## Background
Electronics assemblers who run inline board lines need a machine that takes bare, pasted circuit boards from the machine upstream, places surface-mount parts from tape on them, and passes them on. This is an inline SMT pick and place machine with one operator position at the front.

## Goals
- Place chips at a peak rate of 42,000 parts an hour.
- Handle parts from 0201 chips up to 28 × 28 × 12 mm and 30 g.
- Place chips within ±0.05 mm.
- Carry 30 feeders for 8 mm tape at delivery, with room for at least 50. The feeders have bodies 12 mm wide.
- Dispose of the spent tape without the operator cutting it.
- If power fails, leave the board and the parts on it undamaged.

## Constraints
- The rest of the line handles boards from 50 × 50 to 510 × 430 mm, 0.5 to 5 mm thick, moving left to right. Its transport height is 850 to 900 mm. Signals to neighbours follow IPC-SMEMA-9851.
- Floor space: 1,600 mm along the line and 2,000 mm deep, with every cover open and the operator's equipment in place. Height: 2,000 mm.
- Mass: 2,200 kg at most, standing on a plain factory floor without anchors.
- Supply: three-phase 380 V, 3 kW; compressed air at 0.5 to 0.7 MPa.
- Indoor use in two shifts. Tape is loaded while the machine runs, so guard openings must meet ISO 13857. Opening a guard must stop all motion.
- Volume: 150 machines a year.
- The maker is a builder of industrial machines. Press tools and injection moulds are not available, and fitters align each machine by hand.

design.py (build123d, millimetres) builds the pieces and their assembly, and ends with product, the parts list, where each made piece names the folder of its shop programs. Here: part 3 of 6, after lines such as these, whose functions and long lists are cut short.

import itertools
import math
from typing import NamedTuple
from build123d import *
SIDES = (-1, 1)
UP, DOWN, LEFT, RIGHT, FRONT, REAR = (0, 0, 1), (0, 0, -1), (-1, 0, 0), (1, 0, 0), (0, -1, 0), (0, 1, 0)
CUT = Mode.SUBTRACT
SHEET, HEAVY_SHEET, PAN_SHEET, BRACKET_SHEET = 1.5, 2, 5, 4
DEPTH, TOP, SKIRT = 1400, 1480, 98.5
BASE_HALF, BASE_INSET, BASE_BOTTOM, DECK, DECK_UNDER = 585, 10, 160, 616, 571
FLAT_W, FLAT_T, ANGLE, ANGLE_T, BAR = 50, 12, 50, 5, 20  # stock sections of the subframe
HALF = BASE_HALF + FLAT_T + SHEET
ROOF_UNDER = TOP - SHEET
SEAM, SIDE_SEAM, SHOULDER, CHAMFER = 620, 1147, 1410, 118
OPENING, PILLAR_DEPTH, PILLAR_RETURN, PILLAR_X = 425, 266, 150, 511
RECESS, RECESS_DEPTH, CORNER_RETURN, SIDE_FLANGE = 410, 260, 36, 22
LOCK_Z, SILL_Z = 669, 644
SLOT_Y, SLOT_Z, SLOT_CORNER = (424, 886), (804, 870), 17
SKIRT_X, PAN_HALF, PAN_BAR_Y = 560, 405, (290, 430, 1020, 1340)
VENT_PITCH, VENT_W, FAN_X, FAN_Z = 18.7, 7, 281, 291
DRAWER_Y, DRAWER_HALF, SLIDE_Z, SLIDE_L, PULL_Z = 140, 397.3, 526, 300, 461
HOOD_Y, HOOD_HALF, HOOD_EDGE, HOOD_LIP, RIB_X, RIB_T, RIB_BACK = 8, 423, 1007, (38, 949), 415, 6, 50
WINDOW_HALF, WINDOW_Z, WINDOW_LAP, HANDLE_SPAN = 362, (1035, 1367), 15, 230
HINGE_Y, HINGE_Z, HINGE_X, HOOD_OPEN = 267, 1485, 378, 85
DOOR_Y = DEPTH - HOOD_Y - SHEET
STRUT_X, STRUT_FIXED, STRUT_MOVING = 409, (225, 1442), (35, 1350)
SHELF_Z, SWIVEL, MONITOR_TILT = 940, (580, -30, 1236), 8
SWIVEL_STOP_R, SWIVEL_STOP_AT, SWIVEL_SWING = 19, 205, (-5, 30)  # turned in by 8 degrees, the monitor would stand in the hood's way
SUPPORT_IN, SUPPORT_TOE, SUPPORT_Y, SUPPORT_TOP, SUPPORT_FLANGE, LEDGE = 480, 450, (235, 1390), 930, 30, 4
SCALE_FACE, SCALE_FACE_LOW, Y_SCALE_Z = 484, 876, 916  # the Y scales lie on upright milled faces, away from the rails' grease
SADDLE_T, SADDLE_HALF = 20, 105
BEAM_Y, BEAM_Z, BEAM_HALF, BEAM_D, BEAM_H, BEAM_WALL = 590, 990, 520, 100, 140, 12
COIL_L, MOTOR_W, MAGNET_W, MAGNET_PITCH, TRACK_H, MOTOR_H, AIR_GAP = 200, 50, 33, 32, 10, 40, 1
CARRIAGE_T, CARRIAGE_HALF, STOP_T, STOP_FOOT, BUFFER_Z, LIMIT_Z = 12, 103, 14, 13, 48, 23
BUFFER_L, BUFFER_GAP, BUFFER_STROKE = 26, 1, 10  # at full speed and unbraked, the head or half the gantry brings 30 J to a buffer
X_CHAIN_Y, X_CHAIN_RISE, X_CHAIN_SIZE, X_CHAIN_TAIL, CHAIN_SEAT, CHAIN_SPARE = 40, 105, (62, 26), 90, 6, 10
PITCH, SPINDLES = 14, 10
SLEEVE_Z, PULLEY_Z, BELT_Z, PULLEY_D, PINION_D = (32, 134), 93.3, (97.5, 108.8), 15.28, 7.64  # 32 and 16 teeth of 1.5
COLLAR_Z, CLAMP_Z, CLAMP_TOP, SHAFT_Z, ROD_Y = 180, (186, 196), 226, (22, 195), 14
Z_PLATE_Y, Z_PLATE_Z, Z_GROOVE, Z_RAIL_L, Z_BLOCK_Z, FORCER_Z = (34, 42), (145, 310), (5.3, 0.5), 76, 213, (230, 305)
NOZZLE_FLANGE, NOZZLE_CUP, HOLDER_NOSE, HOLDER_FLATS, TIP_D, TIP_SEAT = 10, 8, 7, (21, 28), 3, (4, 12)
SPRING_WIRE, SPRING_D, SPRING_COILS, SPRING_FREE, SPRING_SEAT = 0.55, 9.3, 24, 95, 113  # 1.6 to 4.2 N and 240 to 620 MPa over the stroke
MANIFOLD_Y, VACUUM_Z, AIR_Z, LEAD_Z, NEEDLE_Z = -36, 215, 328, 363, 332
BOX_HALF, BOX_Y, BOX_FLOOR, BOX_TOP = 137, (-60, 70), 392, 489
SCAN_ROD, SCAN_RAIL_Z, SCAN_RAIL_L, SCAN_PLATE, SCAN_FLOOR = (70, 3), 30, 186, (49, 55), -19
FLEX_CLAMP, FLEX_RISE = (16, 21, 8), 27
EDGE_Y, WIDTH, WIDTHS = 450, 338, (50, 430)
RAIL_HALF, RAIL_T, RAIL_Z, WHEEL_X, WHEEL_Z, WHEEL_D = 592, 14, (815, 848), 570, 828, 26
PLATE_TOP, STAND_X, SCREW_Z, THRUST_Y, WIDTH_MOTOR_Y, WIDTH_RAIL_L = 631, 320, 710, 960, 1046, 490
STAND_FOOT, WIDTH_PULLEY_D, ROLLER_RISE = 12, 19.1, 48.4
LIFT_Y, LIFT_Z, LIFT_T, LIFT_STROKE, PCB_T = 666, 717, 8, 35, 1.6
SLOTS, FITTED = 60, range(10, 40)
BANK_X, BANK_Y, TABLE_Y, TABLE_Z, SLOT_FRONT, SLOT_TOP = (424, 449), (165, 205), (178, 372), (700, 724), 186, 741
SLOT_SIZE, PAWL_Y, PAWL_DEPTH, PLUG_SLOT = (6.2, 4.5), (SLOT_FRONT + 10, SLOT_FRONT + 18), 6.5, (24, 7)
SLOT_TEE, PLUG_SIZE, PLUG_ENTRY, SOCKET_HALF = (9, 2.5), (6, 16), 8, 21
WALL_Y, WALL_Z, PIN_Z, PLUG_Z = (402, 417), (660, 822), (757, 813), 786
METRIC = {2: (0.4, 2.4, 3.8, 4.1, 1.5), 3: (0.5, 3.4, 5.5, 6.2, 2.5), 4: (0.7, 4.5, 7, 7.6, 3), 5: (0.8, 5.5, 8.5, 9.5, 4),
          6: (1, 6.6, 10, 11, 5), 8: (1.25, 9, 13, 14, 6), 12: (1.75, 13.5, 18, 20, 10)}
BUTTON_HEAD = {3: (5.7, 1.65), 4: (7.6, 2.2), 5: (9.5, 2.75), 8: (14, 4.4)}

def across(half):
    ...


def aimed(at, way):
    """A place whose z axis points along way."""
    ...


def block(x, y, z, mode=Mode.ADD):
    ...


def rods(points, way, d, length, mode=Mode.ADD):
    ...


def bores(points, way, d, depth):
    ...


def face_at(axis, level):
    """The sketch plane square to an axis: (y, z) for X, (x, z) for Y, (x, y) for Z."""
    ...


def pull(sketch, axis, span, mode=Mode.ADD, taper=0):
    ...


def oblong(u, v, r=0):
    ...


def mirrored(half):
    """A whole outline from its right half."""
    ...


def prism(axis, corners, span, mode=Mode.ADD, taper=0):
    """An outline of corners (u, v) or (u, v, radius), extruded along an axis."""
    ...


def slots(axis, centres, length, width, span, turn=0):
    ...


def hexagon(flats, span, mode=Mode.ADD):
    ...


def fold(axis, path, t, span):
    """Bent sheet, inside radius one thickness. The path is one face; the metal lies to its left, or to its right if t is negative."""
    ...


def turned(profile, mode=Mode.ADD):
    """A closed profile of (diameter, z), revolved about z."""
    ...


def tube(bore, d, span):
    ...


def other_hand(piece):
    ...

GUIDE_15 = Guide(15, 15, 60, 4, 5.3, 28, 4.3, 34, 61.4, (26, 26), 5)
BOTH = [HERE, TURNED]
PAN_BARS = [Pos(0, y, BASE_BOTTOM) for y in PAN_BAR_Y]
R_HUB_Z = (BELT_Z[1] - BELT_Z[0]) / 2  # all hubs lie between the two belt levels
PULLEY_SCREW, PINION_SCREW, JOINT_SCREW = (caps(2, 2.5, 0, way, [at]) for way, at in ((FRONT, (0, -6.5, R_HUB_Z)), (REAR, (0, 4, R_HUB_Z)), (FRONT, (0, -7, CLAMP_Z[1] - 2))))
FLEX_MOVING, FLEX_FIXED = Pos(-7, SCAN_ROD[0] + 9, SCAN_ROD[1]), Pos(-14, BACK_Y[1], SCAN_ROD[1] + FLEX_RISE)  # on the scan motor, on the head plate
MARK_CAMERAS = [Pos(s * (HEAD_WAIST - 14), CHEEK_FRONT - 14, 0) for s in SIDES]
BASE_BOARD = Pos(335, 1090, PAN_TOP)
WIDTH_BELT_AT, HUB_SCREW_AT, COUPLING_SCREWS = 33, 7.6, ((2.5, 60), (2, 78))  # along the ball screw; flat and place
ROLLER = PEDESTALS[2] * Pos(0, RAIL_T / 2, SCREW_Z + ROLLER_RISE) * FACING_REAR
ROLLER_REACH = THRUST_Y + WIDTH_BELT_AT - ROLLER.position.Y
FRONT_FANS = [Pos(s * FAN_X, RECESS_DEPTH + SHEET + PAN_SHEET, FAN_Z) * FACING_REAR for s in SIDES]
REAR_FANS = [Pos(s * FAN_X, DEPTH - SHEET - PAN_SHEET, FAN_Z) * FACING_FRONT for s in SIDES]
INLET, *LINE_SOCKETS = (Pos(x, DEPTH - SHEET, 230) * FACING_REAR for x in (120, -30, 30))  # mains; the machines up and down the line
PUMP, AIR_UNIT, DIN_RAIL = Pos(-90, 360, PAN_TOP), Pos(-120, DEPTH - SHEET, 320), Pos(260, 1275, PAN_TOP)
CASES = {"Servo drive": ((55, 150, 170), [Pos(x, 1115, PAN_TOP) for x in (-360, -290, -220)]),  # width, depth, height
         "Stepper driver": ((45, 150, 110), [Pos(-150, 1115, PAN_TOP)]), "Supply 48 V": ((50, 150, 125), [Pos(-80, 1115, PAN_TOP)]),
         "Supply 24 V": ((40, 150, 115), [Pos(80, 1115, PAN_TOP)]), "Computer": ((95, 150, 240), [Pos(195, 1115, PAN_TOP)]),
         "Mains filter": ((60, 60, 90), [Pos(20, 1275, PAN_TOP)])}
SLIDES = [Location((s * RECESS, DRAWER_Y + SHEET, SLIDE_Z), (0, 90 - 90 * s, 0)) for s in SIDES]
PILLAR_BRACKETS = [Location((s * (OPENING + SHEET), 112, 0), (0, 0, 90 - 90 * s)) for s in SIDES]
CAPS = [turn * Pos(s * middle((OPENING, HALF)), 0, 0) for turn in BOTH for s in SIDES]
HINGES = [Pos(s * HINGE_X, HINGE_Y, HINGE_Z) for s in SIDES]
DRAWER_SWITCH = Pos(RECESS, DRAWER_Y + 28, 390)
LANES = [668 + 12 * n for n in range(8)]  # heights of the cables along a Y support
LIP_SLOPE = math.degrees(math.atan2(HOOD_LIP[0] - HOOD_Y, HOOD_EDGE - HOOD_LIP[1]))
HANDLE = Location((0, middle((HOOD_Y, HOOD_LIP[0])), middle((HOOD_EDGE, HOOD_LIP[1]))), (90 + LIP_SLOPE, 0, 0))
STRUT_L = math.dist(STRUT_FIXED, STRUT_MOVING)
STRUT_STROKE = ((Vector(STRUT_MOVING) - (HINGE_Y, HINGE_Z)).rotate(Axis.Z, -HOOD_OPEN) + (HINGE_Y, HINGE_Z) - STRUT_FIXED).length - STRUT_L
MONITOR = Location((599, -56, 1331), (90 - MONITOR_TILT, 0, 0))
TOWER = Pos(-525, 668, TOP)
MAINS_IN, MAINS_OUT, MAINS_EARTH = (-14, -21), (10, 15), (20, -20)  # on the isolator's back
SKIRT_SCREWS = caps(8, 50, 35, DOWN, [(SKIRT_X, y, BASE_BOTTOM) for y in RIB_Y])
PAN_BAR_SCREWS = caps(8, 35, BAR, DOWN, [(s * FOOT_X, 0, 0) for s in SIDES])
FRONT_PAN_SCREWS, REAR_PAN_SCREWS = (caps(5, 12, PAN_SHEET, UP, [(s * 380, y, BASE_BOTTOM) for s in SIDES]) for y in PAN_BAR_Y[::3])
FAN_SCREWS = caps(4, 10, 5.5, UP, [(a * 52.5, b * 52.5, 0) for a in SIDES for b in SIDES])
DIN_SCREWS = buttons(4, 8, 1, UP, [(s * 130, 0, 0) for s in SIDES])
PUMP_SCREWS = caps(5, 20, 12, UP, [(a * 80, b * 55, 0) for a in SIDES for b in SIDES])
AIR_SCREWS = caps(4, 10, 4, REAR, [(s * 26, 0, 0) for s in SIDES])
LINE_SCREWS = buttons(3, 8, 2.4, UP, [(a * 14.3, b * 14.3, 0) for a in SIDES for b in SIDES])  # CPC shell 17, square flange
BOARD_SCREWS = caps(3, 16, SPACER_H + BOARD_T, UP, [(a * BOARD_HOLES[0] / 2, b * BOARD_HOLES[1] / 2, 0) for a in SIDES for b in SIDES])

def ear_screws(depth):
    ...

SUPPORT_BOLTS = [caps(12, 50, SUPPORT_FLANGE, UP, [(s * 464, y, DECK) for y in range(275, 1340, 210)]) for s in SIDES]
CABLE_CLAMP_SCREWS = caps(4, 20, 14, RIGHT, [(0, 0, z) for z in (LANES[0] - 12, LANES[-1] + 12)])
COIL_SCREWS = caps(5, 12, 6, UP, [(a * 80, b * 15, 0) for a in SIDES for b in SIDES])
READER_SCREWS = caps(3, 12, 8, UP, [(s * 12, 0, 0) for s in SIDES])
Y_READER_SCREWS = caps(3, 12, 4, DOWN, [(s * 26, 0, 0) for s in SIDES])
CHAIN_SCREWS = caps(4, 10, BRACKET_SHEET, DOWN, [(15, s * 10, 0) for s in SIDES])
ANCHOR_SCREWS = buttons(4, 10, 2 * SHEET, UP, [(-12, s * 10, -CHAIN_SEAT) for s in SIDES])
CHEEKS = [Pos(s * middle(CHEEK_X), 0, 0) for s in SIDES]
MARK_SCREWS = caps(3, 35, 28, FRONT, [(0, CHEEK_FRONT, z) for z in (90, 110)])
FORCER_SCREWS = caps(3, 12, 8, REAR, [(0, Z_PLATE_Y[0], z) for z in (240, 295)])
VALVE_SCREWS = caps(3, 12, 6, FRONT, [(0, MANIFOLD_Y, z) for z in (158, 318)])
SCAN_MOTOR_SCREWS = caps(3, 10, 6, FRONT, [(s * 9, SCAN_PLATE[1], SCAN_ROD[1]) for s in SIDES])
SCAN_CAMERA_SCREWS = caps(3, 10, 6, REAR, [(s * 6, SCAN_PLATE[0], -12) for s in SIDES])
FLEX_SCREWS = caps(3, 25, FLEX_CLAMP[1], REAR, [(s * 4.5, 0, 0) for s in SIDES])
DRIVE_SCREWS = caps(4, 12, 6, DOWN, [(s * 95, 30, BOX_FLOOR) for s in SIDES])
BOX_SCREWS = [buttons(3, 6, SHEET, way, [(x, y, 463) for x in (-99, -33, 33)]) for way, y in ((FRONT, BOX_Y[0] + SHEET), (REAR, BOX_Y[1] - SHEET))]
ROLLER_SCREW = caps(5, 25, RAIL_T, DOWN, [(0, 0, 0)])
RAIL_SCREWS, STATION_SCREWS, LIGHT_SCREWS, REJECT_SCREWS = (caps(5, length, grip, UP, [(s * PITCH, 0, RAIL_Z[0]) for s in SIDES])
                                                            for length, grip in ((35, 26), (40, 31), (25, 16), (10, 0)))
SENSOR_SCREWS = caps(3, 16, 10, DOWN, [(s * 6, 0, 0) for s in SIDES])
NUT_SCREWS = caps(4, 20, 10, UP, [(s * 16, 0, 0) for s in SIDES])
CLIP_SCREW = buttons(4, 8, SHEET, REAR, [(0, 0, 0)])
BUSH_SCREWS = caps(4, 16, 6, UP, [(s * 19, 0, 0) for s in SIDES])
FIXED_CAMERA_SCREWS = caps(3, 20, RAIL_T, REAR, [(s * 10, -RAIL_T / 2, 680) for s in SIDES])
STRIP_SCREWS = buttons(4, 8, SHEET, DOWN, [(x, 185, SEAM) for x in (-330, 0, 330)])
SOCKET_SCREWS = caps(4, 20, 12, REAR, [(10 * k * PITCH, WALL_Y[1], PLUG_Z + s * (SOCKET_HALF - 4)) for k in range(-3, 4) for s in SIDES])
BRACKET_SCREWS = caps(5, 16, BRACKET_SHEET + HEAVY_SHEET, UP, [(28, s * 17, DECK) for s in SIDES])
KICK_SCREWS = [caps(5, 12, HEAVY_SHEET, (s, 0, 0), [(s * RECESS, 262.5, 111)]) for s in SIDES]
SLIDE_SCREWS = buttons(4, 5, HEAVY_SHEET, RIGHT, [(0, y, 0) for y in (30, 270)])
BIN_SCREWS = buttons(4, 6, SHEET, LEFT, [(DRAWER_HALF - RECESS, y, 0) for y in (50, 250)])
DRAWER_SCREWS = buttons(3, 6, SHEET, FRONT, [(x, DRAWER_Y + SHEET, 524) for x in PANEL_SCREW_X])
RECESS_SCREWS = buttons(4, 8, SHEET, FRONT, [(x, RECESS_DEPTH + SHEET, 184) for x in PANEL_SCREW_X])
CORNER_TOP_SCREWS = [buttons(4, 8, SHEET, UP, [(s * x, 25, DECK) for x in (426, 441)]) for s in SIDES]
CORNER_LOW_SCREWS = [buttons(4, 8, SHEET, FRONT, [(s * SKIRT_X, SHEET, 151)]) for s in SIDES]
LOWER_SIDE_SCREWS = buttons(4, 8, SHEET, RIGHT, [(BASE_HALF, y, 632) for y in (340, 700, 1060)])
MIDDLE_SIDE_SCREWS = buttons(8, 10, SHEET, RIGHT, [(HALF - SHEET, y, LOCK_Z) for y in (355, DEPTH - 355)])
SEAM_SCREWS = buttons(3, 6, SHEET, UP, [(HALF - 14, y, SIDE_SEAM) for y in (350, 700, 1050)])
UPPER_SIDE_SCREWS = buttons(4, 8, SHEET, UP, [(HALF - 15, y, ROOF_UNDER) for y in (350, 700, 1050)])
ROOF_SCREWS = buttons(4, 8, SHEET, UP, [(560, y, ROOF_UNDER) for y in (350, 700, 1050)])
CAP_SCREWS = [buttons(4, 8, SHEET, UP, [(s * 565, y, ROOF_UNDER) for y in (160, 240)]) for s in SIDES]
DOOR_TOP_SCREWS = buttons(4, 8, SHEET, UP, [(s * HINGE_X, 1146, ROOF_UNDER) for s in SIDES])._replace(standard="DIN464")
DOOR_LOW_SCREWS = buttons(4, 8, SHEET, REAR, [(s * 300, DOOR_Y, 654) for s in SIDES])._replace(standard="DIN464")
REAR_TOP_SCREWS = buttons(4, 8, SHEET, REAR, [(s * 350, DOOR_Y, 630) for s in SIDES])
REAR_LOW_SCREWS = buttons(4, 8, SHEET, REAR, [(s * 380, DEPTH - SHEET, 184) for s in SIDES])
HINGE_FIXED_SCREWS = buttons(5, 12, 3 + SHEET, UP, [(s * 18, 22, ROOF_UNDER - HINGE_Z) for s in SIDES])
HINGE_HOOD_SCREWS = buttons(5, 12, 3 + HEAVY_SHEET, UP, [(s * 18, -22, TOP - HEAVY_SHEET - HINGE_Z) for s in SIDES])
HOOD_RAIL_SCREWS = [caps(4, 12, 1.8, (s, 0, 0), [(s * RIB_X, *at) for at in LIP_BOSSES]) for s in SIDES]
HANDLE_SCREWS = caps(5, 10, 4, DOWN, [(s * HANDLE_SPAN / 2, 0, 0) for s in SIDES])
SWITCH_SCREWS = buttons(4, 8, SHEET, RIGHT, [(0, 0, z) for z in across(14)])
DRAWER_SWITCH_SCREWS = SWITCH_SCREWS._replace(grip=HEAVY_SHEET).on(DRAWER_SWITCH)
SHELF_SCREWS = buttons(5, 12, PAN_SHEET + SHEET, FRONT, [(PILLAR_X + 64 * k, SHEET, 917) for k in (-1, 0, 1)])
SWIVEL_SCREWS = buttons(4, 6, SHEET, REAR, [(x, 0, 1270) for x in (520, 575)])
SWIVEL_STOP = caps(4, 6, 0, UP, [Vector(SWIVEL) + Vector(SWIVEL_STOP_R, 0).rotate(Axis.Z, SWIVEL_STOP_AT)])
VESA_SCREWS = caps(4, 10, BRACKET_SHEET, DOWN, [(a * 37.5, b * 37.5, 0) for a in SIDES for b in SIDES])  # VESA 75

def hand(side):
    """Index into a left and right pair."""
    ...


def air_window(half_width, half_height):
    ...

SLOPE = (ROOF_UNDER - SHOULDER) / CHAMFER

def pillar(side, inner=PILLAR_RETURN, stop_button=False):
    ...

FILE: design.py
def make_rear_right_pillar():
    return pillar(-1, SIDE_FLANGE, stop_button=True)


def make_rear_left_pillar():
    return pillar(1, SIDE_FLANGE)


def make_right_cap():
    with BuildPart() as p:
        fold("X", [(1, SHOULDER + SLOPE), (CHAMFER, ROOF_UNDER), (PILLAR_DEPTH - 1, ROOF_UNDER)], SHEET, across((HALF - OPENING) / 2))
        CAP_SCREWS[1].within(CAPS[1]).clear()
    return p.part


def make_left_cap():
    return other_hand(make_right_cap())


def make_right_corner():
    knee = DECK - 2 * SHEET
    with BuildPart() as p:
        fold("Z", [(RECESS, CORNER_RETURN), (RECESS, 0), (HALF, 0), (HALF, CORNER_RETURN)], SHEET, (SKIRT, knee))
        fold("X", [(0, knee - 10), (0, DECK + SHEET), (CORNER_RETURN, DECK + SHEET)], -SHEET, (RECESS + 4, HALF - 4))
        CORNER_TOP_SCREWS[1].clear()
        CORNER_LOW_SCREWS[1].clear()
    return p.part


def make_left_corner():
    return other_hand(make_right_corner())


def make_lower_side():
    with BuildPart() as p:
        fold("Y", [(SKIRT_X - BAR / 2, SKIRT), (HALF, SKIRT), (HALF, DECK), (BASE_HALF + SHEET, DECK), (BASE_HALF + SHEET, SILL_Z - 3)], SHEET,
             (CORNER_RETURN + 2, DEPTH - CORNER_RETURN - 2))
        LOWER_SIDE_SCREWS.clear()
    return p.part


SIDE_SPAN, FLANGE_SPAN = (PILLAR_DEPTH + 1, DEPTH - PILLAR_DEPTH - 1), (PILLAR_DEPTH + 28, DEPTH - PILLAR_DEPTH - 28)


def make_middle_side():
    (near, far), (low, high), skin = SLOT_Y, SLOT_Z, (HALF - SHEET, HALF)
    with BuildPart() as p:
        block(skin, SIDE_SPAN, (SEAM, SIDE_SEAM - 2 * SHEET))
        fold("Y", [(HALF, SIDE_SEAM - 20), (HALF, SIDE_SEAM), (HALF - SIDE_FLANGE, SIDE_SEAM)], SHEET, FLANGE_SPAN)
        prism("X", [(near, low), (far, low), (far, high - SLOT_CORNER), (far - SLOT_CORNER, high), (near + SLOT_CORNER, high), (near, high - SLOT_CORNER)], skin, CUT)
        MIDDLE_SIDE_SCREWS.clear()
        SEAM_SCREWS.hole(4.2, 0, SHEET)  # clinch nuts M3
    return p.part


def make_left_middle_side():
    return other_hand(make_middle_side())


def make_upper_side():
    with BuildPart() as p:
        fold("Y", [(HALF, SIDE_SEAM + 2 * SHEET), (HALF, TOP), (HALF - SIDE_FLANGE, TOP)], SHEET, SIDE_SPAN)
        fold("Y", [(HALF - SIDE_FLANGE, SIDE_SEAM), (HALF, SIDE_SEAM), (HALF, SIDE_SEAM + 20)], SHEET, FLANGE_SPAN)
        UPPER_SIDE_SCREWS.clear()
        SEAM_SCREWS.clear()
    return p.part


def make_roof():
    with BuildPart() as p:
        block(across(HALF - SIDE_FLANGE - 1), (HINGE_Y + 2, SIDE_SPAN[1]), (ROOF_UNDER, TOP))
        ROOF_SCREWS.on(*BOTH).clear()
        HINGE_FIXED_SCREWS.on(*HINGES).clear()
        bores([TOWER.position], DOWN, 22.3, SHEET)
    return p.part


def make_rear_door():
    """Comes off after four thumb screws, and opens its guard switch"""
    with BuildPart() as p:
        fold("X", [(SIDE_SPAN[1] + 2, ROOF_UNDER), (DEPTH - CHAMFER, ROOF_UNDER), (DOOR_Y, SHOULDER), (DOOR_Y, 641)], SHEET, across(HOOD_HALF))
        DOOR_TOP_SCREWS.clear()
        DOOR_LOW_SCREWS.clear()
        for s in SIDES:
            block((s * 250 - 30, s * 250 + 30), (DOOR_Y, DEPTH), (983, 1017), CUT)
    return p.part


def fan_vents(span):
    slots("Y", [(s * FAN_X + k * 55, FAN_Z + VENT_PITCH * (row - 3.5)) for s in SIDES for k in SIDES for row in range(8)], 82, VENT_W, span)


def make_rear_panel():
    with BuildPart() as p:
        fold("X", [(DEPTH - 25, SKIRT), (DEPTH, SKIRT), (DEPTH, DECK - 14), (DOOR_Y + SHEET, DECK), (DOOR_Y + SHEET, 639)], SHEET, across(RECESS - 2))
        fan_vents((DEPTH - SHEET, DEPTH))
        bores([INLET.position], REAR, 36, SHEET)
        with Locations(*LINE_SOCKETS):
            Box(40, 40, 4 * SHEET, mode=CUT)
        air_window(35, 23)
        REAR_TOP_SCREWS.clear()
        REAR_LOW_SCREWS.clear()
    return p.part


def make_recess_panel():
    span = (RECESS_DEPTH, RECESS_DEPTH + SHEET)
    with BuildPart() as p:
        fold("X", [(RECESS_DEPTH + 15, 128), (RECESS_DEPTH, 128), (RECESS_DEPTH, 412), (RECESS_DEPTH + 15, 412)], -SHEET, across(RECESS - 2))
        fan_vents(span)
        RECESS_SCREWS.clear()
    return p.part


def make_kick_rail():
    with BuildPart() as p:
        block(across(RECESS), (250, 275), (SKIRT, SKIRT + 25))
        for screws in KICK_SCREWS:
            screws.tap()
    return p.part


def liner():
    near, knee = CORNER_RETURN + 2, DECK - 2 * HEAVY_SHEET
    with BuildPart() as p:
        prism("X", [(near, SKIRT), (277, SKIRT), (277, 440, 10), (445, 500), (445, 560), (205, 560, 4), (205, knee), (near, knee)], (RECESS, RECESS + HEAVY_SHEET))
        fold("Y", [(RECESS, knee - 10), (RECESS, DECK + HEAVY_SHEET), (470, DECK + HEAVY_SHEET)], -HEAVY_SHEET, (near, 175))
        for screws in (BRACKET_SCREWS.on(PILLAR_BRACKETS[1]), KICK_SCREWS[1], SLIDE_SCREWS.on(SLIDES[1])):
            screws.clear()
    return p.part


def make_right_liner():
    with BuildPart() as p:
        add(liner())
        DRAWER_SWITCH_SCREWS.clear()
        bores([DRAWER_SWITCH.position], RIGHT, 9, HEAVY_SHEET)  # the switch's lead
    return p.part


def make_left_liner():
    return other_hand(liner())


def make_cross_strip():
    with BuildPart() as p:
        fold("X", [(DRAWER_Y - 2, 579), (DRAWER_Y - 2, SEAM), (BANK_Y[1] - 5, SEAM)], -SHEET, across(RECESS - 1))
        STRIP_SCREWS.clear()
    return p.part


def pull_window():
    block(across(30), (DRAWER_Y, DRAWER_Y + 2 * SHEET), (PULL_Z - 17, PULL_Z + 17), CUT)


def tray(x, y, z):
    """An open box of one sheet, with relieved corners."""
    inset = 2 * SHEET + 0.5
    fold("X", [(y[0], z[1]), (y[0], z[0]), (y[1], z[0]), (y[1], z[1])], SHEET, (x[0] + inset, x[1] - inset))
    fold("Y", [(x[0], z[1]), (x[0], z[0]), (x[1], z[0]), (x[1], z[1])], SHEET, (y[0] + inset, y[1] - inset))


def make_scrap_bin():
    with BuildPart() as p:
        tray(across(DRAWER_HALF), (DRAWER_Y + SHEET, DRAWER_Y + SLIDE_L), (420, 555))
        block(across(36), (DRAWER_Y, DRAWER_Y + 2 * SHEET), (PULL_Z - 21, PULL_Z + 21), CUT)
        BIN_SCREWS.on(*SLIDES).clear()
        DRAWER_SCREWS.hole(4.2, 0, SHEET)  # clinch nuts M3
    return p.part


def make_drawer_front():
    with BuildPart() as p:
        fold("X", [(DRAWER_Y + 14, 576), (DRAWER_Y, 576), (DRAWER_Y, 394), (DRAWER_Y + 14, 394)], SHEET, across(RECESS - 4))
        pull_window()
        DRAWER_SCREWS.clear()
    return p.part


HOOD_INSIDE = [(HOOD_Y + HEAVY_SHEET, HOOD_EDGE + 0.5), (HOOD_Y + HEAVY_SHEET, SHOULDER), (CHAMFER + 2, TOP - HEAVY_SHEET), (HINGE_Y - 3, TOP - HEAVY_SHEET)]


def make_hood():
    with BuildPart() as p:
        fold("X", HOOD_INSIDE, HEAVY_SHEET, across(HOOD_HALF))
        prism("Y", oblong(across(WINDOW_HALF), WINDOW_Z, 3), (0, 20), CUT)
        HINGE_HOOD_SCREWS.on(*HINGES).clear()
    return p.part


def hood_rib(side):
    foot, knee, brow, tail = HOOD_INSIDE
    with BuildPart() as p:
        prism("X", [(HOOD_LIP[0] + 1, HOOD_LIP[1]), foot, (*knee, 4), (*brow, 4), (tail[0] - 12, tail[1]), (tail[0] - 12, tail[1] - 22), (brow[0] + 8, brow[1] - 22, 20),
                    (RIB_BACK, SHOULDER - 8, 20), (RIB_BACK, HOOD_LIP[1])], (side * RIB_X, side * (RIB_X + RIB_T)))
        HOOD_RAIL_SCREWS[hand(side)].clear(4.2)
        bores([(side * RIB_X, *STRUT_MOVING)], (side, 0, 0), 6, RIB_T)
    return p.part


def make_left_rib():
    return hood_rib(-1)


def make_right_rib():
    return hood_rib(1)


def hood_rail_section():
    """A slanted web of 4 between two screw bosses: it stiffens the hood's free edge and carries the handle."""
    lean, wall = math.tan(math.radians(LIP_SLOPE)), 4 / math.cos(math.radians(LIP_SLOPE))
    low, high = [(HOOD_Y + wall + (HOOD_EDGE - z) * lean, z) for z in (965, 994)]
    skirt = 932  # 10 above the feeders' handles and the blanks
    return [(HOOD_Y, HOOD_EDGE), HOOD_LIP, (44, HOOD_LIP[1]), (44, skirt), (47, skirt), (47, low[1]), low, high, (28, high[1]), (28, HOOD_EDGE)]


def make_hood_rail():
    with BuildPart() as p:
        prism("X", hood_rail_section(), across(RIB_X))
        for screws in HOOD_RAIL_SCREWS:
            screws.tap()
        HANDLE_SCREWS.on(HANDLE).clear()
    return p.part


HANDLE_D, HANDLE_H, HANDLE_R = 10, 34, 14


def make_handle():
    half = HANDLE_SPAN / 2
    with BuildPart() as p:
        with BuildLine(Plane.XZ):
            FilletPolyline((-half, 0), (-half, HANDLE_H), (half, HANDLE_H), (half, 0), radius=HANDLE_R)
        with BuildSketch(Plane((-half, 0, 0))):
            Circle(HANDLE_D / 2)
        sweep()
        HANDLE_SCREWS.tap()
    return p.part


def make_window():
    inside = HOOD_Y + HEAVY_SHEET
    with BuildPart() as p:
        prism("Y", oblong(across(WINDOW_HALF + WINDOW_LAP), (WINDOW_Z[0] - WINDOW_LAP, WINDOW_Z[1] + WINDOW_LAP), 6), (inside, inside + 5))
    return p.part


def make_shelf():
    with BuildPart() as p:
        prism("Z", oblong((OPENING + 1, 830), (-182, -12), 4), (SHELF_Z - PAN_SHEET, SHELF_Z))
        fold("X", [(-30, SHELF_Z), (0, SHELF_Z), (0, 895)], -PAN_SHEET, (OPENING + 6, HALF - 6))
        SHELF_SCREWS.clear()
    return p.part


def make_shelf_gusset():
    top, heel = SHELF_Z - PAN_SHEET, 909
    with BuildPart() as p:
        prism("X", [(-PAN_SHEET, heel), (-PAN_SHEET, top - PAN_SHEET), (-2 * PAN_SHEET, top), (-165, top), (-165, top - 4), (-9, heel)], across(BRACKET_SHEET / 2))
    return p.part


def make_shelf_backing():
    """Carries the shelf's moment out to the pillar's folds"""
    with BuildPart() as p:
        prism("Y", oblong((OPENING + 4, HALF - 4), (895, SHELF_Z), 3), (SHEET, SHEET + PAN_SHEET))
        SHELF_SCREWS.tap(PAN_SHEET)
    return p.part


def make_swivel_bracket():
    sole = SWIVEL[2] - BRACKET_SHEET
    with BuildPart() as p:
        fold("X", [(-52, sole), (0, sole), (0, 1285)], BRACKET_SHEET, (500, HALF - 4))
        SWIVEL_SCREWS.tap(BRACKET_SHEET)
        SWIVEL_STOP.tap(BRACKET_SHEET)
        bores([SWIVEL], DOWN, 8.4, BRACKET_SHEET)
    return p.part


def make_monitor_bracket():
    back, lean = MONITOR.position, math.tan(math.radians(MONITOR_TILT))
    with BuildPart() as p:
        fold("X", [(back.Y + 50 * lean, back.Z + 50), (back.Y - (back.Z - SWIVEL[2]) * lean, SWIVEL[2]), (-17, SWIVEL[2])], BRACKET_SHEET, (back.X - 48, back.X + 48))
        VESA_SCREWS.on(MONITOR).clear()
        bores([SWIVEL], UP, 8.4, BRACKET_SHEET)
        with BuildSketch(face_at("Z", SWIVEL[2])) as swing:  # the stop screw's head runs in it
            with BuildLine(mode=Mode.PRIVATE) as arc:
                CenterArc(SWIVEL[:2], SWIVEL_STOP_R, SWIVEL_STOP_AT - SWIVEL_SWING[1], SWIVEL_SWING[1] - SWIVEL_SWING[0])
            SlotArc(arc.wire(), METRIC[4][2] + 0.4)
        pull(swing.sketch, "Z", (0, BRACKET_SHEET), CUT)
    return p.part


# ---------------------------------------------------------------- bought: fasteners and bearings
def make_screw(size):
    standard, (d, length) = size.split()[0], map(int, size.split("M")[1].split("x"))
    shank = [(0, -length), (d, -length), (d, 0)]
    with BuildPart() as p:
        if standard == "DIN464":
            turned([*shank, (2 * d, 0), (2 * d, 1.5 * d), (4 * d, 1.5 * d), (4 * d, 2.4 * d), (0, 2.4 * d)])
        elif standard == "JCIS10":
            turned([*shank, (1.5 * d, 0), (1.5 * d, 0.3 * d), (0, 0.3 * d)])
            with Locations((0, 0, 0.3 * d)), PolarLocations(0, 2, angular_range=180):
                Box(0.85 * d, 0.2 * d, 0.7 * d, mode=CUT)  # cross recess
        else:
            head, high = BUTTON_HEAD[d] if standard == "ISO7380" else (METRIC[d][2], d)
            crown = [(head, 0.15 * high), (0.85 * head, 0.55 * high), (0.55 * head, high)] if standard == "ISO7380" else [(head, high)]
            turned([*shank, (head, 0), *crown, (0, high)])
            hexagon(METRIC[d][4] * (0.8 if standard == "ISO7380" else 1), (high / 2, high), CUT)
    return p.part


def make_foot_clip():
    with BuildPart() as p:
        tube(12, 23, (0, 1.3))
        block((0, 12), across(5.2), (0, 1.3), CUT)
    return p.part


def make_nut(d, flats, high):
    with BuildPart() as p:
        hexagon(flats, (0, high))
        Hole(d / 2)
    return p.part


def make_clinch_nut():
    with BuildPart() as p:
        turned([(3, -0.9), (4.2, -0.9), (4.2, 0), (6.3, 0), (6.3, 1.5), (3, 1.5)])
    return p.part


def make_ring(bore, d, low, high):
    """Dowels, washers, shims, spacers, magnets, inner rings and the like."""
    with BuildPart() as p:
        tube(bore, d, (low, high))
    return p.part


def make_outer_ring(bore, d, width, flange, rim):
    """The outer ring of a flanged bearing; its flange seats on z = 0."""
    with BuildPart() as p:
        turned([(bore, -rim), (flange, -rim), (flange, 0), (d, 0), (d, width - rim), (bore, width - rim)])
    return p.part


def make_o_ring():
    with BuildPart() as p:
        Torus(2.1, 0.5)
    return p.part


def make_shoulder_screw(d, stud, shoulder, length, head):
    with BuildPart() as p:
        turned([(0, -stud), (d, -stud), (d, 0), (shoulder, 0), (shoulder, length), (head, length), (head, length + 0.7 * d), (0, length + 0.7 * d)])
        hexagon(0.66 * d, (length + 0.3 * d, length + d), CUT)
    return p.part


def make_fitting(d, stud, body, high, bore=0, collar=0):
    """A screwed-in fitting or plug: thread below z = 0, body above."""
    with BuildPart() as p:
        tube(0, d, (-stud, high))
        hexagon(0.87 * body, (0, high / 2))
        if collar:
            tube(0, collar, (high / 2, high))
        if bore:
            bores([(0, 0, -stud)], UP, bore, stud + high)
    return p.part


# ---------------------------------------------------------------- bought: drives
def make_magnet_track(length, screws):
    with BuildPart() as p:
        prism("X", mirrored([(MOTOR_W / 2, 0), (MOTOR_W / 2, 5.5), (MAGNET_W / 2, 5.5), (MAGNET_W / 2, TRACK_H)]), across(length / 2))
        with Locations((0, 0, TRACK_H)), GridLocations(MAGNET_PITCH, 0, length // MAGNET_PITCH, 1):
            Box(2, MOTOR_W, 2, mode=CUT)
        screws.clear_coarse()
    return p.part


def make_coil():
    with BuildPart() as p:
        prism("Z", oblong(across(COIL_L / 2), across(MOTOR_W / 2), 4), (TRACK_H + AIR_GAP - MOTOR_H, 0))
        COIL_SCREWS.tap(8)
    return p.part


def make_scale(length):
    with BuildPart() as p:
        block(across(length / 2), across(4), (0, 0.3))
    return p.part


def make_x_read_head():
    with BuildPart() as p:
        block(across(18), across(6), (LEDGE + 1 - GUIDE_15.top, 0))
        READER_SCREWS.tap(6)
    return p.part


def make_y_read_head():
    with BuildPart() as p:
        block(across(18), across(6), (Y_SCALE_Z - 8 - BEAM_Z + SADDLE_T, 0))
        block(across(31), across(6), (-Y_READER_SCREWS.grip, 0))
        Y_READER_SCREWS.clear()
    return p.part


def make_buffer():
    with BuildPart() as p:
        rods([(0, 0, 0)], LEFT, 28, BUFFER_L)
        chamfer(p.edges().sort_by(Axis.X)[0], 2)
        rods([(0, 0, 0)], RIGHT, 6, 12)
    return p.part


def make_limit_switch():
    with BuildPart() as p:
        tube(0, 8, (-10, STOP_T + 5))
        hexagon(13, (-3, 0))  # locknut
    return p.part


def make_drag_chain(width, high, rise, run, tail, link):
    """From the moving end at the origin along x, round the loop and back to the anchor, which its last link is pinned to."""
    r, level = rise / 2, high / 2
    with BuildLine() as path:
        Line((0, level), (run, level))
        ThreePointArc((run, level), (run + r, level - r), (run, level - rise))
        Line((run, level - rise), (-tail, level - rise))
    course = path.wire()
    count = round(course.length / link)
    pins = [course @ (k / count) for k in range(count + 1)]
    links = [Location((a + b) / 2, math.degrees(math.atan2(b.Y - a.Y, b.X - a.X))) for a, b in zip(pins, pins[1:])]
    with BuildPart() as p:
        for y in (-width / 2, width / 2 - 2.5):
            with BuildSketch(face_at("Y", y)) as plates:
                with Locations(*links):
                    Rectangle(0.82 * link, high)
                with Locations(*pins[1:-1]):
                    Circle(0.4 * high)
                    Circle(0.15 * high, mode=CUT)
            pull(plates.sketch, "Y", (y, y + 2.5))
        with BuildSketch(face_at("Y", 1 - width / 2)) as bars:
            with Locations(*links), GridLocations(0, high - 3, 1, 2):
                Rectangle(0.6 * link, 2)
        pull(bars.sketch, "Y", across(width / 2 - 1))
        block((0, 30), across(width / 2), (0, 7))
        CHAIN_SCREWS.tap(7)
    return p.part


def make_chain_anchor(width):
    """The bracket at a chain's fixed end."""
    inner, outer, sole = width / 2 + 0.3, width / 2 + 1.8, SHEET - CHAIN_SEAT
    with BuildPart() as p:
        prism("X", mirrored([(inner, sole), (outer, sole + 1.5), (outer, 20), (inner, 20), (inner, -0.5)]), (-25, 15))
        ANCHOR_SCREWS.clear()
        ANCHOR_SCREWS.hole(8.4, CHAIN_SEAT, CHAIN_SEAT - ANCHOR_SCREWS.grip)
    return p.part


def make_case(width, depth, high, fins=True):
    """A panel-mounted unit with two fixing ears, a plug strip on top and cooling slots."""
    with BuildPart() as p:
        block(across(width / 2), across(depth / 2), (0, high - 8))
        block(across(width / 2 - 6), across(depth / 2 - 6), (high - 8, high))
        block(across(12), across(depth / 2 + 14), (0, 2))
        if fins:
            with Locations((0, 0, high / 2)), GridLocations(width, 16, 2, int(depth // 22)):
                Box(4, 6, 0.6 * high, mode=CUT)
        ear_screws(depth).clear()
    return p.part


def make_stepper(side, length, pilot, shaft, screws, deep):
    with BuildPart() as p:
        prism("Z", oblong(across(side / 2), across(side / 2), side / 20), (-length, 0))
        rods([(0, 0, 0)], UP, pilot, 1.5)
        bores([(0, 0, 1.5)], DOWN, shaft + 0.05, length - 4)
        screws.tap(deep)
    return p.part


def make_stepper_shaft():
    with BuildPart() as p:
        tube(0, 5, (-42.4, 29))
        block((2, 3), across(3), (12, 29), CUT)
    return p.part


def make_r_motor_shaft():
    with BuildPart() as p:
        tube(0, 4, (-32.4, 25))
        block(across(2), (1.5, 2), (10, 25), CUT)
    return p.part


def make_pulley(bore, d, width, hub, length):
    """A flanged toothed pulley, drawn at its pitch circle; the belt's middle lies on z = 0."""
    a, rim = width / 2 + 0.5, d + 2
    with BuildPart() as p:
        turned([(bore, -a - 1.2), (hub, -a - 1.2), (hub, -a - 0.5), (rim, -a - 0.5), (rim, -a), (d, -a), (d, a), (rim, a), (rim, a + 0.5),
                (hub, a + 0.5), (hub, length - a - 1.2), (bore, length - a - 1.2)])
    return p.part


def make_r_pinion():
    with BuildPart() as p:
        add(make_pulley(4.02, PINION_D, 5, 8, 12))
        PINION_SCREW.tap(3)
    return p.part


def make_spindle_pulley():
    with BuildPart() as p:
        add(make_pulley(8.03, PULLEY_D, 5, 10.2, SPRING_SEAT - PULLEY_Z))
        tube(10, 13, (R_HUB_Z - 1.7, R_HUB_Z + 1.7))
        PULLEY_SCREW.tap(3)
    return p.part


def make_belt(d1, d2, centres, width, t):
    """An endless belt round a wheel at the origin and one along x."""
    lean = math.asin((d1 - d2) / 2 / centres)
    with BuildPart() as p:
        with BuildSketch():
            for grow, mode in ((t, Mode.ADD), (0, CUT)):
                a, b = d1 / 2 + grow, d2 / 2 + grow
                near, far = ([(x + r * math.sin(lean), s * r * math.cos(lean)) for s in SIDES] for x, r in ((0, a), (centres, b)))
                with BuildLine():
                    ThreePointArc(near[1], (-a, 0), near[0])
                    Line(near[0], far[0])
                    ThreePointArc(far[0], (centres + b, 0), far[1])
                    Line(far[1], near[1])
                make_face(mode=mode)
        extrude(amount=width / 2, both=True)
    return p.part


def make_width_belt():
    """Round both width pulleys and the tension roller, which have one diameter."""
    with BuildPart() as p:
        with BuildSketch():
            for grow, mode in ((0.8, Mode.ADD), (0, CUT)):
                with BuildSketch(mode=mode):
                    Polygon((0, 0), (STAND_X + ROLLER.position.X, -ROLLER_RISE), (2 * STAND_X, 0), align=None)
                    offset(amount=WIDTH_PULLEY_D / 2 + grow)
        extrude(amount=3, both=True)
    return p.part


def make_roller_stud():
    near, far = ROLLER_REACH - 4.2, ROLLER_REACH + 4.2
    with BuildPart() as p:
        turned([(0, 0), (16, 0), (16, near), (10, near), (10, far), (13, far), (13, far + 1.5), (0, far + 1.5)])
        hexagon(17, (0, 8))
        ROLLER_SCREW.tap(14)
    return p.part


def spline_tracks(d, span, mode):
    rods([(s * 2.1, 0, span[0]) for s in SIDES], UP, d, span[1] - span[0], mode)


def make_spline_shaft():
    with BuildPart() as p:
        tube(1.8, 4, SHAFT_Z)
        spline_tracks(1.2, (29, 120), CUT)
    return p.part


def make_spline_nut():
    with BuildPart() as p:
        tube(4.04, 8, (0, 12))
        spline_tracks(1.16, (0, 12), Mode.ADD)
    return p.part


def make_rotary_stem():
    with BuildPart() as p:
        turned([(4, 0), (5.4, 0), (5.4, 21), (0, 21), (0, 16), (1.8, 16), (1.8, 7), (4, 7)])
        hexagon(2.5, (18, 21), CUT)  # a key here tightens it against a spanner on the nozzle holder
    return p.part


def make_rotary_body():
    with BuildPart() as p:
        turned([(5.45, 3), (8.96, 3), (8.96, 7), (11, 7), (11, 21), (5.45, 21)])
        block(across(3), (-11, -4), (14, 20))
        rods([(0, -11, 9)], UP, 7, 12)
    return p.part


def make_z_forcer():
    with BuildPart() as p:
        block(across(6.6), (6, Z_PLATE_Y[0]), FORCER_Z)
        bores([(0, ROD_Y, FORCER_Z[0])], UP, 7, FORCER_Z[1] - FORCER_Z[0])
        FORCER_SCREWS.tap(6)
    return p.part


def make_z_rod():
    with BuildPart() as p:
        turned([(0, -7), (3, -7), (3, 0), (6, 0), (6, 160), (0, 160)])
    return p.part


def make_scan_forcer():
    with BuildPart() as p:
        block(across(15), (SCAN_PLATE[1], SCAN_ROD[0] + 9), (SCAN_ROD[1] - 8, SCAN_ROD[1] + 8))
        bores([(-15, *SCAN_ROD)], RIGHT, 6.4, 30)
        SCAN_MOTOR_SCREWS.tap(6)
        FLEX_SCREWS.on(FLEX_MOVING).tap(5)
    return p.part


def make_flex_clamp():
    with BuildPart() as p:
        Box(*FLEX_CLAMP, align=(Align.CENTER, Align.MIN, Align.CENTER))
        FLEX_SCREWS.clear()
    return p.part


def make_ball_screw():
    tip = EDGE_Y - THRUST_Y
    with BuildPart() as p:
        turned([(0, tip - 6), (8, tip - 6), (8, tip + 3), (12, tip + 3), (12, -4), (10, -4), (10, -1.1), (8, -1.1), (8, 24), (6, 24), (6, 68), (0, 68)])
        block((2.5, 4), across(3), (WIDTH_BELT_AT, 68), CUT)  # flat for the set screws
    return p.part


def make_ball_nut():
    with BuildPart() as p:
        turned([(12.05, -30), (24, -30), (24, 0), (40, 0), (40, 10), (12.05, 10)])
        block(across(20), across(15), (-30, 10), Mode.INTERSECT)
        NUT_SCREWS.clear()
    return p.part


def make_coupling():
    with BuildPart() as p:
        turned([(6, 56), (19, 56), (19, 64), (16, 64), (16, 74), (19, 74), (19, 82), (5, 82), (5, 69), (6, 69)])
        bores([(0, 0, z) for _, z in COUPLING_SCREWS], RIGHT, 3, 10)
    return p.part


def make_width_pulley():
    with BuildPart() as p:
        add(make_pulley(6, WIDTH_PULLEY_D, 6, 16, 16))
        bores([(0, 0, HUB_SCREW_AT)], RIGHT, 3, 8)
    return p.part


def make_cylinder_barrel(side, length, screws):
    with BuildPart() as p:
        prism("Z", oblong(across(side / 2), across(side / 2), 5), (0, length))
        bores([(0, 0, length)], DOWN, 12.05, length - 10)
        screws.clear(length - screws.grip)
    return p.part


def make_piston_rod(d, low, high, screw):
    with BuildPart() as p:
        tube(0, d, (low, high))
        bores([(0, 0, high)], DOWN, screw, 2 * screw)
    return p.part


def make_lift_bush():
    with BuildPart() as p:
        prism("Z", oblong(across(24), across(17), 10), (0, 6))
        tube(0, 28, (0, 70))
        Hole(8)
        BUSH_SCREWS.clear()
    return p.part


def make_pin_cylinder(length):
    with BuildPart() as p:
        turned([(0, -8), (6, -8), (6, 0), (16, 0), (16, length), (6.05, length), (6.05, 4), (0, 4)])
    return p.part


# ---------------------------------------------------------------- bought: valves, cameras, feeders
def make_nozzle_tip(bore):
    """A zirconia tip on a keyed plunger, which gives 1 against the spring in its shell."""
    low, high = TIP_SEAT
    with BuildPart() as p:
        turned([(bore, 0), (1.8 * bore, 0), (1.8 * bore, 0.8), (2.2, 2.5), (2.2, low), (TIP_D, low), (TIP_D, high), (1.2, high), (1.2, 2.5), (bore, 1)])
    return p.part


def make_vacuum_valve():
    with BuildPart() as p:
        prism("X", [(MANIFOLD_Y, 163), (-78, 163), (-85, 172), (-85, 226), (-78, 231), (-83, 238), (MANIFOLD_Y, 238)], across(5.3))
        block(across(3.4), (MANIFOLD_Y - 6, MANIFOLD_Y), (153, 163))
        rods([(0, -84, 178)], UP, 8, 42)  # filter
        VALVE_SCREWS.clear()
    return p.part


def make_blow_valve():
    with BuildPart() as p:
        prism("X", [(MANIFOLD_Y, 238), (-72, 238), (-72, 298), (-60, 312), (MANIFOLD_Y, 312)], across(4.5))
        block(across(3.4), (MANIFOLD_Y - 6, MANIFOLD_Y), (312, 330))
        VALVE_SCREWS.clear()
    return p.part


def make_needle_valve():
    with BuildPart() as p:
        turned([(0, -5), (5, -5), (5, 0), (7, 0), (7, 7), (20, 7), (20, 11), (8, 11), (8, 16), (0, 16)])
    return p.part


def make_mark_camera():
    with BuildPart() as p:
        block(across(14), across(14), (78, 122))
        tube(0, 19, (32, 78))
        block(across(14), across(14), (8, 32))  # ring light
        bores([(0, 0, 8)], UP, 20, 10)
        for s in SIDES:
            MARK_SCREWS.on(CHEEKS[hand(s)]).within(MARK_CAMERAS[hand(s)]).clear()
    return p.part


def make_scan_camera():
    with BuildPart() as p:
        block(across(11), (24, SCAN_PLATE[0]), (SCAN_FLOOR, -3))
        rods([(0, 24, SCAN_FLOOR + 5.5)], FRONT, 10, 16)
        SCAN_CAMERA_SCREWS.tap(6)
    return p.part


def make_scan_prism():
    with BuildPart() as p:
        prism("X", [(-6, SCAN_FLOOR), (5, SCAN_FLOOR), (-6, SCAN_FLOOR + 11)], across(7))
    return p.part


def make_fixed_camera():
    with BuildPart() as p:
        block(across(14.5), (-36, -RAIL_T / 2), (665, 710))
        rods([(0, -21.5, 710)], UP, 27, 55)
        FIXED_CAMERA_SCREWS.tap(8)
    return p.part


def make_ring_light():
    with BuildPart() as p:
        prism("Z", oblong(across(32), (-52, 9), 8), (RAIL_Z[0], RAIL_Z[0] + 22))
        bores([(0, -21.5, RAIL_Z[0])], UP, 36, 22)
        LIGHT_SCREWS.clear(6)
    return p.part


def make_head_drive():
    with BuildPart() as p:
        block(across(125), (12, 63), (BOX_FLOOR, 480))
        with Locations((0, 12, 425)), GridLocations(19, 0, 12, 1):
            Box(10, 12, 50, mode=CUT)
        rods([spot.position for spot in BOX_SCREWS[0].spots], REAR, 9, BOX_Y[1] - BOX_Y[0] - 2 * SHEET)
        for screws in (DRIVE_SCREWS, *BOX_SCREWS):
            screws.tap(8)
    return p.part


def make_board_sensor():
    with BuildPart() as p:
        block(across(11), (-7, 34), (-10, -2))
        block(across(11), across(7), (-2, 0))
        block(across(6), (20, 34), (-2, 2))
        SENSOR_SCREWS.clear()
    return p.part

def make_feeder():
    """An 8 mm electric tape feeder; its origin is 11 below the foot of its nose."""
    sole, key = [(-207, 0), (-207, 0.2), (-32, 0.2), (-32, 11), (0, 11)], 0.2 - SLOT_SIZE[1]  # it bears on its heel and its pins, and its nose passes over the throat guard
    with BuildPart(mode=Mode.PRIVATE) as pin:
        turned([(0, 0), (6.95, 0), (6.95, 8.5), (5.5, 10), (0, 10)])
    with BuildPart() as p:
        prism("X", [(0, 86), (-12, 100), (-28, 103), (-70, 103), (-84, 97), (-199, 97), (-238, 120), (-278, 122), (-278, 128), (-468, 128), (-468, 122),
                    (-455, 122), (-468, 104), (-468, -4), (-440, -4), (-244, 4), (-244, -16), (-219, -16), (-219, 0), *sole], across(6))
        prism("X", [(-468, 90), (-476, 92), (-501, 116), (-497, 120), (-473, 100), (-468, 100)], across(3.5))  # release lever
        prism("X", [(-34, 1), (-34, key), (-199, key), (-205.9, key - 0.8), (-205.9, 1)], across(3))  # key with pawl
        prism("Z", mirrored([(4.3, -197), (4.3, -40), (3, -34)]), (key, key + 2))  # its T head
        for z in ((3, 11), (15, 22), (26, 88)):
            block(across(3.5), (-468, -430), z, CUT)
        block(across(4.2), (-190, -45), (95, 104), CUT)  # tape track
        with Locations(*[aimed((0, 0, z - SLOT_TOP), REAR) for z in PIN_Z]):
            add(pin.part)
        with Locations((0, 0, PLUG_Z - SLOT_TOP)):
            Box(PLUG_SIZE[0], WALL_Y[1] - WALL_Y[0] + PLUG_ENTRY, PLUG_SIZE[1], align=(Align.CENTER, Align.MIN, Align.CENTER))
    return p.part


def make_feeder_handle():
    with BuildPart() as p:
        prism("X", [(-383, 128), (-383, 170), (-365, 181), (-278, 181), (-262, 168), (-262, 160), (-278, 160), (-278, 128), (-290, 128), (-290, 142), (-366, 142), (-366, 128)], across(5))
    return p.part


def make_socket_strip():
    with BuildPart() as p:
        block(across(430), (WALL_Y[1], WALL_Y[1] + 12), (PLUG_Z - SOCKET_HALF, PLUG_Z + SOCKET_HALF))
        with Locations((0, WALL_Y[1], PLUG_Z)), GridLocations(PITCH, 0, SLOTS, 1):
            Box(PLUG_SIZE[0] + 0.4, 2 * PLUG_ENTRY + 1, PLUG_SIZE[1] + 0.4, mode=CUT)
        SOCKET_SCREWS.clear_coarse()
    return p.part


# ---------------------------------------------------------------- bought: supply and air
def make_fan():
    with BuildPart() as p:
        prism("Z", oblong(across(60), across(60), 6), (0, 5.5))
        tube(0, 119, (5.5, 25))
        Hole(57)
        tube(0, 44, (1, 25))
        with Locations((0, 0, 13)), PolarLocations(39, 7):
            Box(37, 22, 1.5, rotation=(55, 0, 0))
        FAN_SCREWS.clear()
    return p.part


def make_pump():
    with BuildPart() as p:
        rods([spot.position for spot in PUMP_SCREWS.spots], UP, 20, 8)  # rubber mounts
        prism("Z", oblong(across(92), across(66), 10), (8, 12))
        block(across(50), across(30), (12, 30))
        rods([(-70, 0, 72)], RIGHT, 98, 140)
        rods([(s * 42, 0, 100) for s in SIDES], UP, 52, 50)
        prism("Z", oblong(across(75), across(32), 8), (150, 172))
        PUMP_SCREWS.clear()
    return p.part


def make_air_unit():
    """Hangs outside the rear wall, where its bowl is seen and drained; its outlets and leads are in its back."""
    with BuildPart() as p:
        block(across(32), (0, 4), across(20))
        block(across(20), (4, 54), across(20))
        rods([(0, 31, -90)], UP, 32, 150)  # bowl and knob
        rods([(0, 54, 0)], REAR, 38, 18)  # gauge
        rods([(-20, 31, 0)], LEFT, 12, 25)  # plug for the shop's air
        AIR_SCREWS.clear()
    return p.part


def make_line_socket():
    with BuildPart() as p:
        prism("Z", oblong(across(18), across(18), 3), (0, LINE_SCREWS.grip))
        turned([(0, -12), (24, -12), (24, 14), (20, 14), (20, 5), (0, 5)])
        LINE_SCREWS.clear()
    return p.part


def make_earth_stud(screwed=0):
    with BuildPart() as p:
        turned([(0, -screwed), (6, -screwed), (6, 14), (0, 14)])
        tube(0, 12, (0, 3))  # toothed washer and ring terminal
        hexagon(10, (3, 8))
        prism("Y", [(0, 1.5), (13, 1.5), (13, 16), (9, 16), (9, 3), (0, 3)], across(2.5))
    return p.part


def make_cable_clamp():
    with BuildPart() as p:
        block((0, 14), across(6), (LANES[0] - 18, LANES[-1] + 18))
        bores([(7, -6, z) for z in LANES], REAR, 10.2, 12)
        CABLE_CLAMP_SCREWS.clear()
    return p.part


def make_cable_clip():
    with BuildPart() as p:
        prism("X", [(0, 5), (0, -14), (9, -14, 4), (9, -4.5, 4), (SHEET, -4.5), (SHEET, 5)], across(5))
        bores([(-5, 4.5, -9)], RIGHT, 5.1, 10)
        CLIP_SCREW.clear()
    return p.part


def make_din_rail():
    with BuildPart() as p:
        prism("X", mirrored([(13.5, 0), (13.5, 6.5), (17.5, 6.5), (17.5, 7.5), (12.5, 7.5), (12.5, 1)]), across(140))  # EN 60715, 35 x 7.5
        DIN_SCREWS.clear()
    return p.part


SWITCHGEAR = {"Breaker": (54, [-92]), "Contactor": (45, [-40, 7]), "Safety relay": (23, [45]), "Terminal row": (56, [90]), "Line relay": (18, [129])}  # width, places on the rail


def make_switchgear(width):
    with BuildPart() as p:
        prism("X", mirrored([(17.55, 7.5), (17.55, 6.45), (16.9, 6.45), (17.6, 4), (42, 4), (42, 56), (23, 56), (23, 78)]), across(width / 2))
    return p.part


# ---------------------------------------------------------------- bought: fittings and controls
def make_slide_channel():
    with BuildPart() as p:
        prism("Y", [(u, v) for v, u in mirrored([(18, 0), (18, -11), (10, -11), (10, -9.5), (15, -9.5), (15, -3.5)])], (0, SLIDE_L))
        SLIDE_SCREWS.tap(3.5)
    return p.part


def make_slide_runner():
    face = DRAWER_HALF - RECESS
    with BuildPart() as p:
        prism("Y", [(u, v) for v, u in mirrored([(14.95, -3.55), (14.95, -9.45), (9, -9.45), (9, face)])], (6, SLIDE_L - 6))
        BIN_SCREWS.tap(6)
    return p.part


def make_hinge_leaf(fixed):
    way, knuckles = (1, [(-30, -15.1), (15.1, 30)]) if fixed else (-1, [across(15)])
    with BuildPart() as p:
        block(across(30), (way * 5.5, way * 32), (-5, -2))
        for span in knuckles:
            block(span, (way * 1, way * 6), (-4.5, -2))
            rods([(span[0], 0, 0)], RIGHT, 9.6, span[1] - span[0])
        rods([(-30, 0, 0)], RIGHT, 5 if fixed else 5.1, 60, Mode.ADD if fixed else CUT)
        (HINGE_FIXED_SCREWS if fixed else HINGE_HOOD_SCREWS).clear()
    return p.part


def strut_eye(z, way):
    rods([(-5, 0, z)], RIGHT, 16, 10)
    block(across(4.5), across(4.5), (z, z + way * 20))
    bores([(-5, 0, z)], RIGHT, 8.1, 10)


def make_strut_tube():
    guide = STRUT_L - 142 + STRUT_STROKE  # the piston ends the hood's swing here
    with BuildPart() as p:
        strut_eye(0, 1)
        turned([(0, 20), (18, 20), (18, 162), (8.05, 162), (8.05, guide), (16, guide), (16, 24), (0, 24)])
    return p.part


def make_strut_rod():
    with BuildPart() as p:
        strut_eye(STRUT_L, -1)
        tube(0, 8, (STRUT_L - 150, STRUT_L - 20))
        tube(0, 15.95, (STRUT_L - 150, STRUT_L - 142))
    return p.part


def make_guard_switch():
    with BuildPart() as p:
        block((-24, 0), across(14), across(24))
        SWITCH_SCREWS.tap(8)
    return p.part


def make_snap_in(size, rim, deep, mouth):
    """A socket or flush pull that snaps into a cut-out of that size; the panel's face is z = 0."""
    w, h = size[0] / 2, size[1] / 2
    with BuildPart() as p:
        prism("Z", oblong(across(w + rim), across(h + rim), 1), (0, 1.5))
        block(across(w), across(h), (-deep, 0))
        prism("Y", mirrored([(w + 0.6, -SHEET - 0.05), (w, -SHEET - 4)]), across(h / 2))
        block(across(mouth[0] / 2), across(mouth[1] / 2), (1.5 - mouth[2], 1.5), CUT)
    return p.part


def panel_bush():
    tube(0, 22, (-14, 0))  # M22 x 1


def make_grommet():
    with BuildPart() as p:
        turned([(8, 2), (20, 2), (20, 0), (16, 0), (16, -SHEET), (17.4, -SHEET), (15, -4), (8, -4)])
    return p.part


def make_button_bezel():
    with BuildPart() as p:
        panel_bush()
        turned([(0, 0), (31, 0), (31, 10), (29, 13), (23, 13), (23, 8), (0, 8)])
    return p.part


def make_contact_block(width, high, deep):
    with BuildPart() as p:
        tube(22, 30, (-16, -SHEET))
        block(across(width / 2), across(high / 2), (-deep, -16))
    return p.part


def make_terminal_shroud():
    """Shuts in the isolator's terminals; each cable leaves by a gland"""
    with BuildPart() as p:
        block(across(30), across(33), (-90, -16))
        block(across(27), across(30), (-88, -16), CUT)
        for at, d in ((MAINS_IN, 10), (MAINS_OUT, 10), (MAINS_EARTH, 3.5)):
            rods([(*at, -90)], DOWN, d + 7, 8)
            bores([(*at, -88)], DOWN, d + 0.1, 10)
    return p.part


def make_stop_collar():
    with BuildPart() as p:
        panel_bush()
        turned([(0, 0), (48, 0), (48, 2), (30, 2), (28, 14), (0, 14)])
    return p.part


def make_stop_mushroom():
    with BuildPart() as p:
        turned([(0, 14), (22, 14), (22, 19), (40, 21), (40, 28), (34, 32), (0, 32)])
    return p.part


def make_isolator_plate():
    with BuildPart() as p:
        panel_bush()
        prism("Z", oblong(across(31), across(31), 3), (0, 7))
    return p.part


def make_isolator_knob():
    with BuildPart() as p:
        turned([(0, 7), (59, 7), (57, 26), (50, 26), (48, 15), (0, 15)])
        prism("Z", mirrored([(7, -26, 2), (4, 26, 2)]), (15, 35))
    return p.part


def make_tower_pole():
    with BuildPart() as p:
        panel_bush()
        turned([(0, 0), (38, 0), (38, 5), (19, 8), (19, 106), (46, 109), (48, 138), (0, 138)])
    return p.part


SCREEN = (292, 165)


def make_monitor():
    with BuildPart() as p:
        prism("Z", oblong(across(130), across(70), 12), (0, 14))
        prism("Z", oblong(across(167), across(104), 7), (14, 34))
        block(across(167), across(104), (26, 27), CUT)
        prism("Z", oblong(across(166), across(103), 6), (26, 27))  # seam between bezel and back
        rods([(167, -93, 20)], RIGHT, 7, 1)  # power button
        block(across(SCREEN[0] / 2), across(SCREEN[1] / 2), (31, 34), CUT)
        block(across(SCREEN[0] / 2 + 4.5), across(SCREEN[1] / 2 + 4.5), (31, 33.3), CUT)  # rebate behind the bezel
        VESA_SCREWS.tap(8)
    return p.part


def make_screen():
    with BuildPart() as p:
        block(across(SCREEN[0] / 2 + 3), across(SCREEN[1] / 2 + 3), (31, 33))
    return p.part


def make_swivel_knob():
    with BuildPart() as p:
        turned([(0, 12), (8, 12), (8, -BRACKET_SHEET), (16, -BRACKET_SHEET), (16, -8), (30, -8), (30, -15), (22, -19), (0, -19)])
        with Locations((0, 0, -14)), PolarLocations(17, 6):
            Cylinder(4, 14, mode=CUT)
    return p.part


def make_keyboard():
    with BuildPart() as p:
        prism("Z", oblong(across(152), across(60), 6), (0, 9))
        with Locations((0, 0, 10.5)), GridLocations(19.5, 21, 15, 5):
            Box(16.5, 18, 3)
    return p.part


def make_mouse():
    with BuildPart() as p:
        prism("X", [(-52, 0), (52, 0), (52, 12, 5), (-5, 30, 80), (-42, 29, 14), (-52, 12)], across(30))
        prism("Z", oblong(across(28), across(50), 22), (0, 35), Mode.INTERSECT)
    return p.part


PCB_L, PCB_X = 250, -460


def make_work_board():
    with BuildPart() as p:
        block(across(PCB_L / 2), (0.1, WIDTH - 0.1), (0, PCB_T))
    return p.part


# ---------------------------------------------------------------- every screw: what it fastens, the body it moves with, its pattern
# Every thread on beam, head, conveyor and cutter is set in thread locker, which also seals those that carry air.
NUMBERS = range(1, SPINDLES + 1)
FASTENINGS = {
    "bars": ("frame", SKIRT_SCREWS.on(*BOTH), PAN_BAR_SCREWS.on(*PAN_BARS)),
    "pump pan parts": ("frame", FAN_SCREWS.on(*FRONT_FANS), PUMP_SCREWS.on(PUMP)),
    "control pan rail": ("frame", FAN_SCREWS.on(*REAR_FANS), DIN_SCREWS.on(DIN_RAIL), BOARD_SCREWS.on(BASE_BOARD)),
    "control pan parts": ("frame", LINE_SCREWS.on(*LINE_SOCKETS), *[ear_screws(size[1]).on(*places) for size, places in CASES.values()]),
    "pump pan": ("frame", FRONT_PAN_SCREWS),
    "control pan": ("frame", REAR_PAN_SCREWS),
    "air unit": ("frame", AIR_SCREWS.on(AIR_UNIT)),
    "supports": ("frame", *SUPPORT_BOLTS),
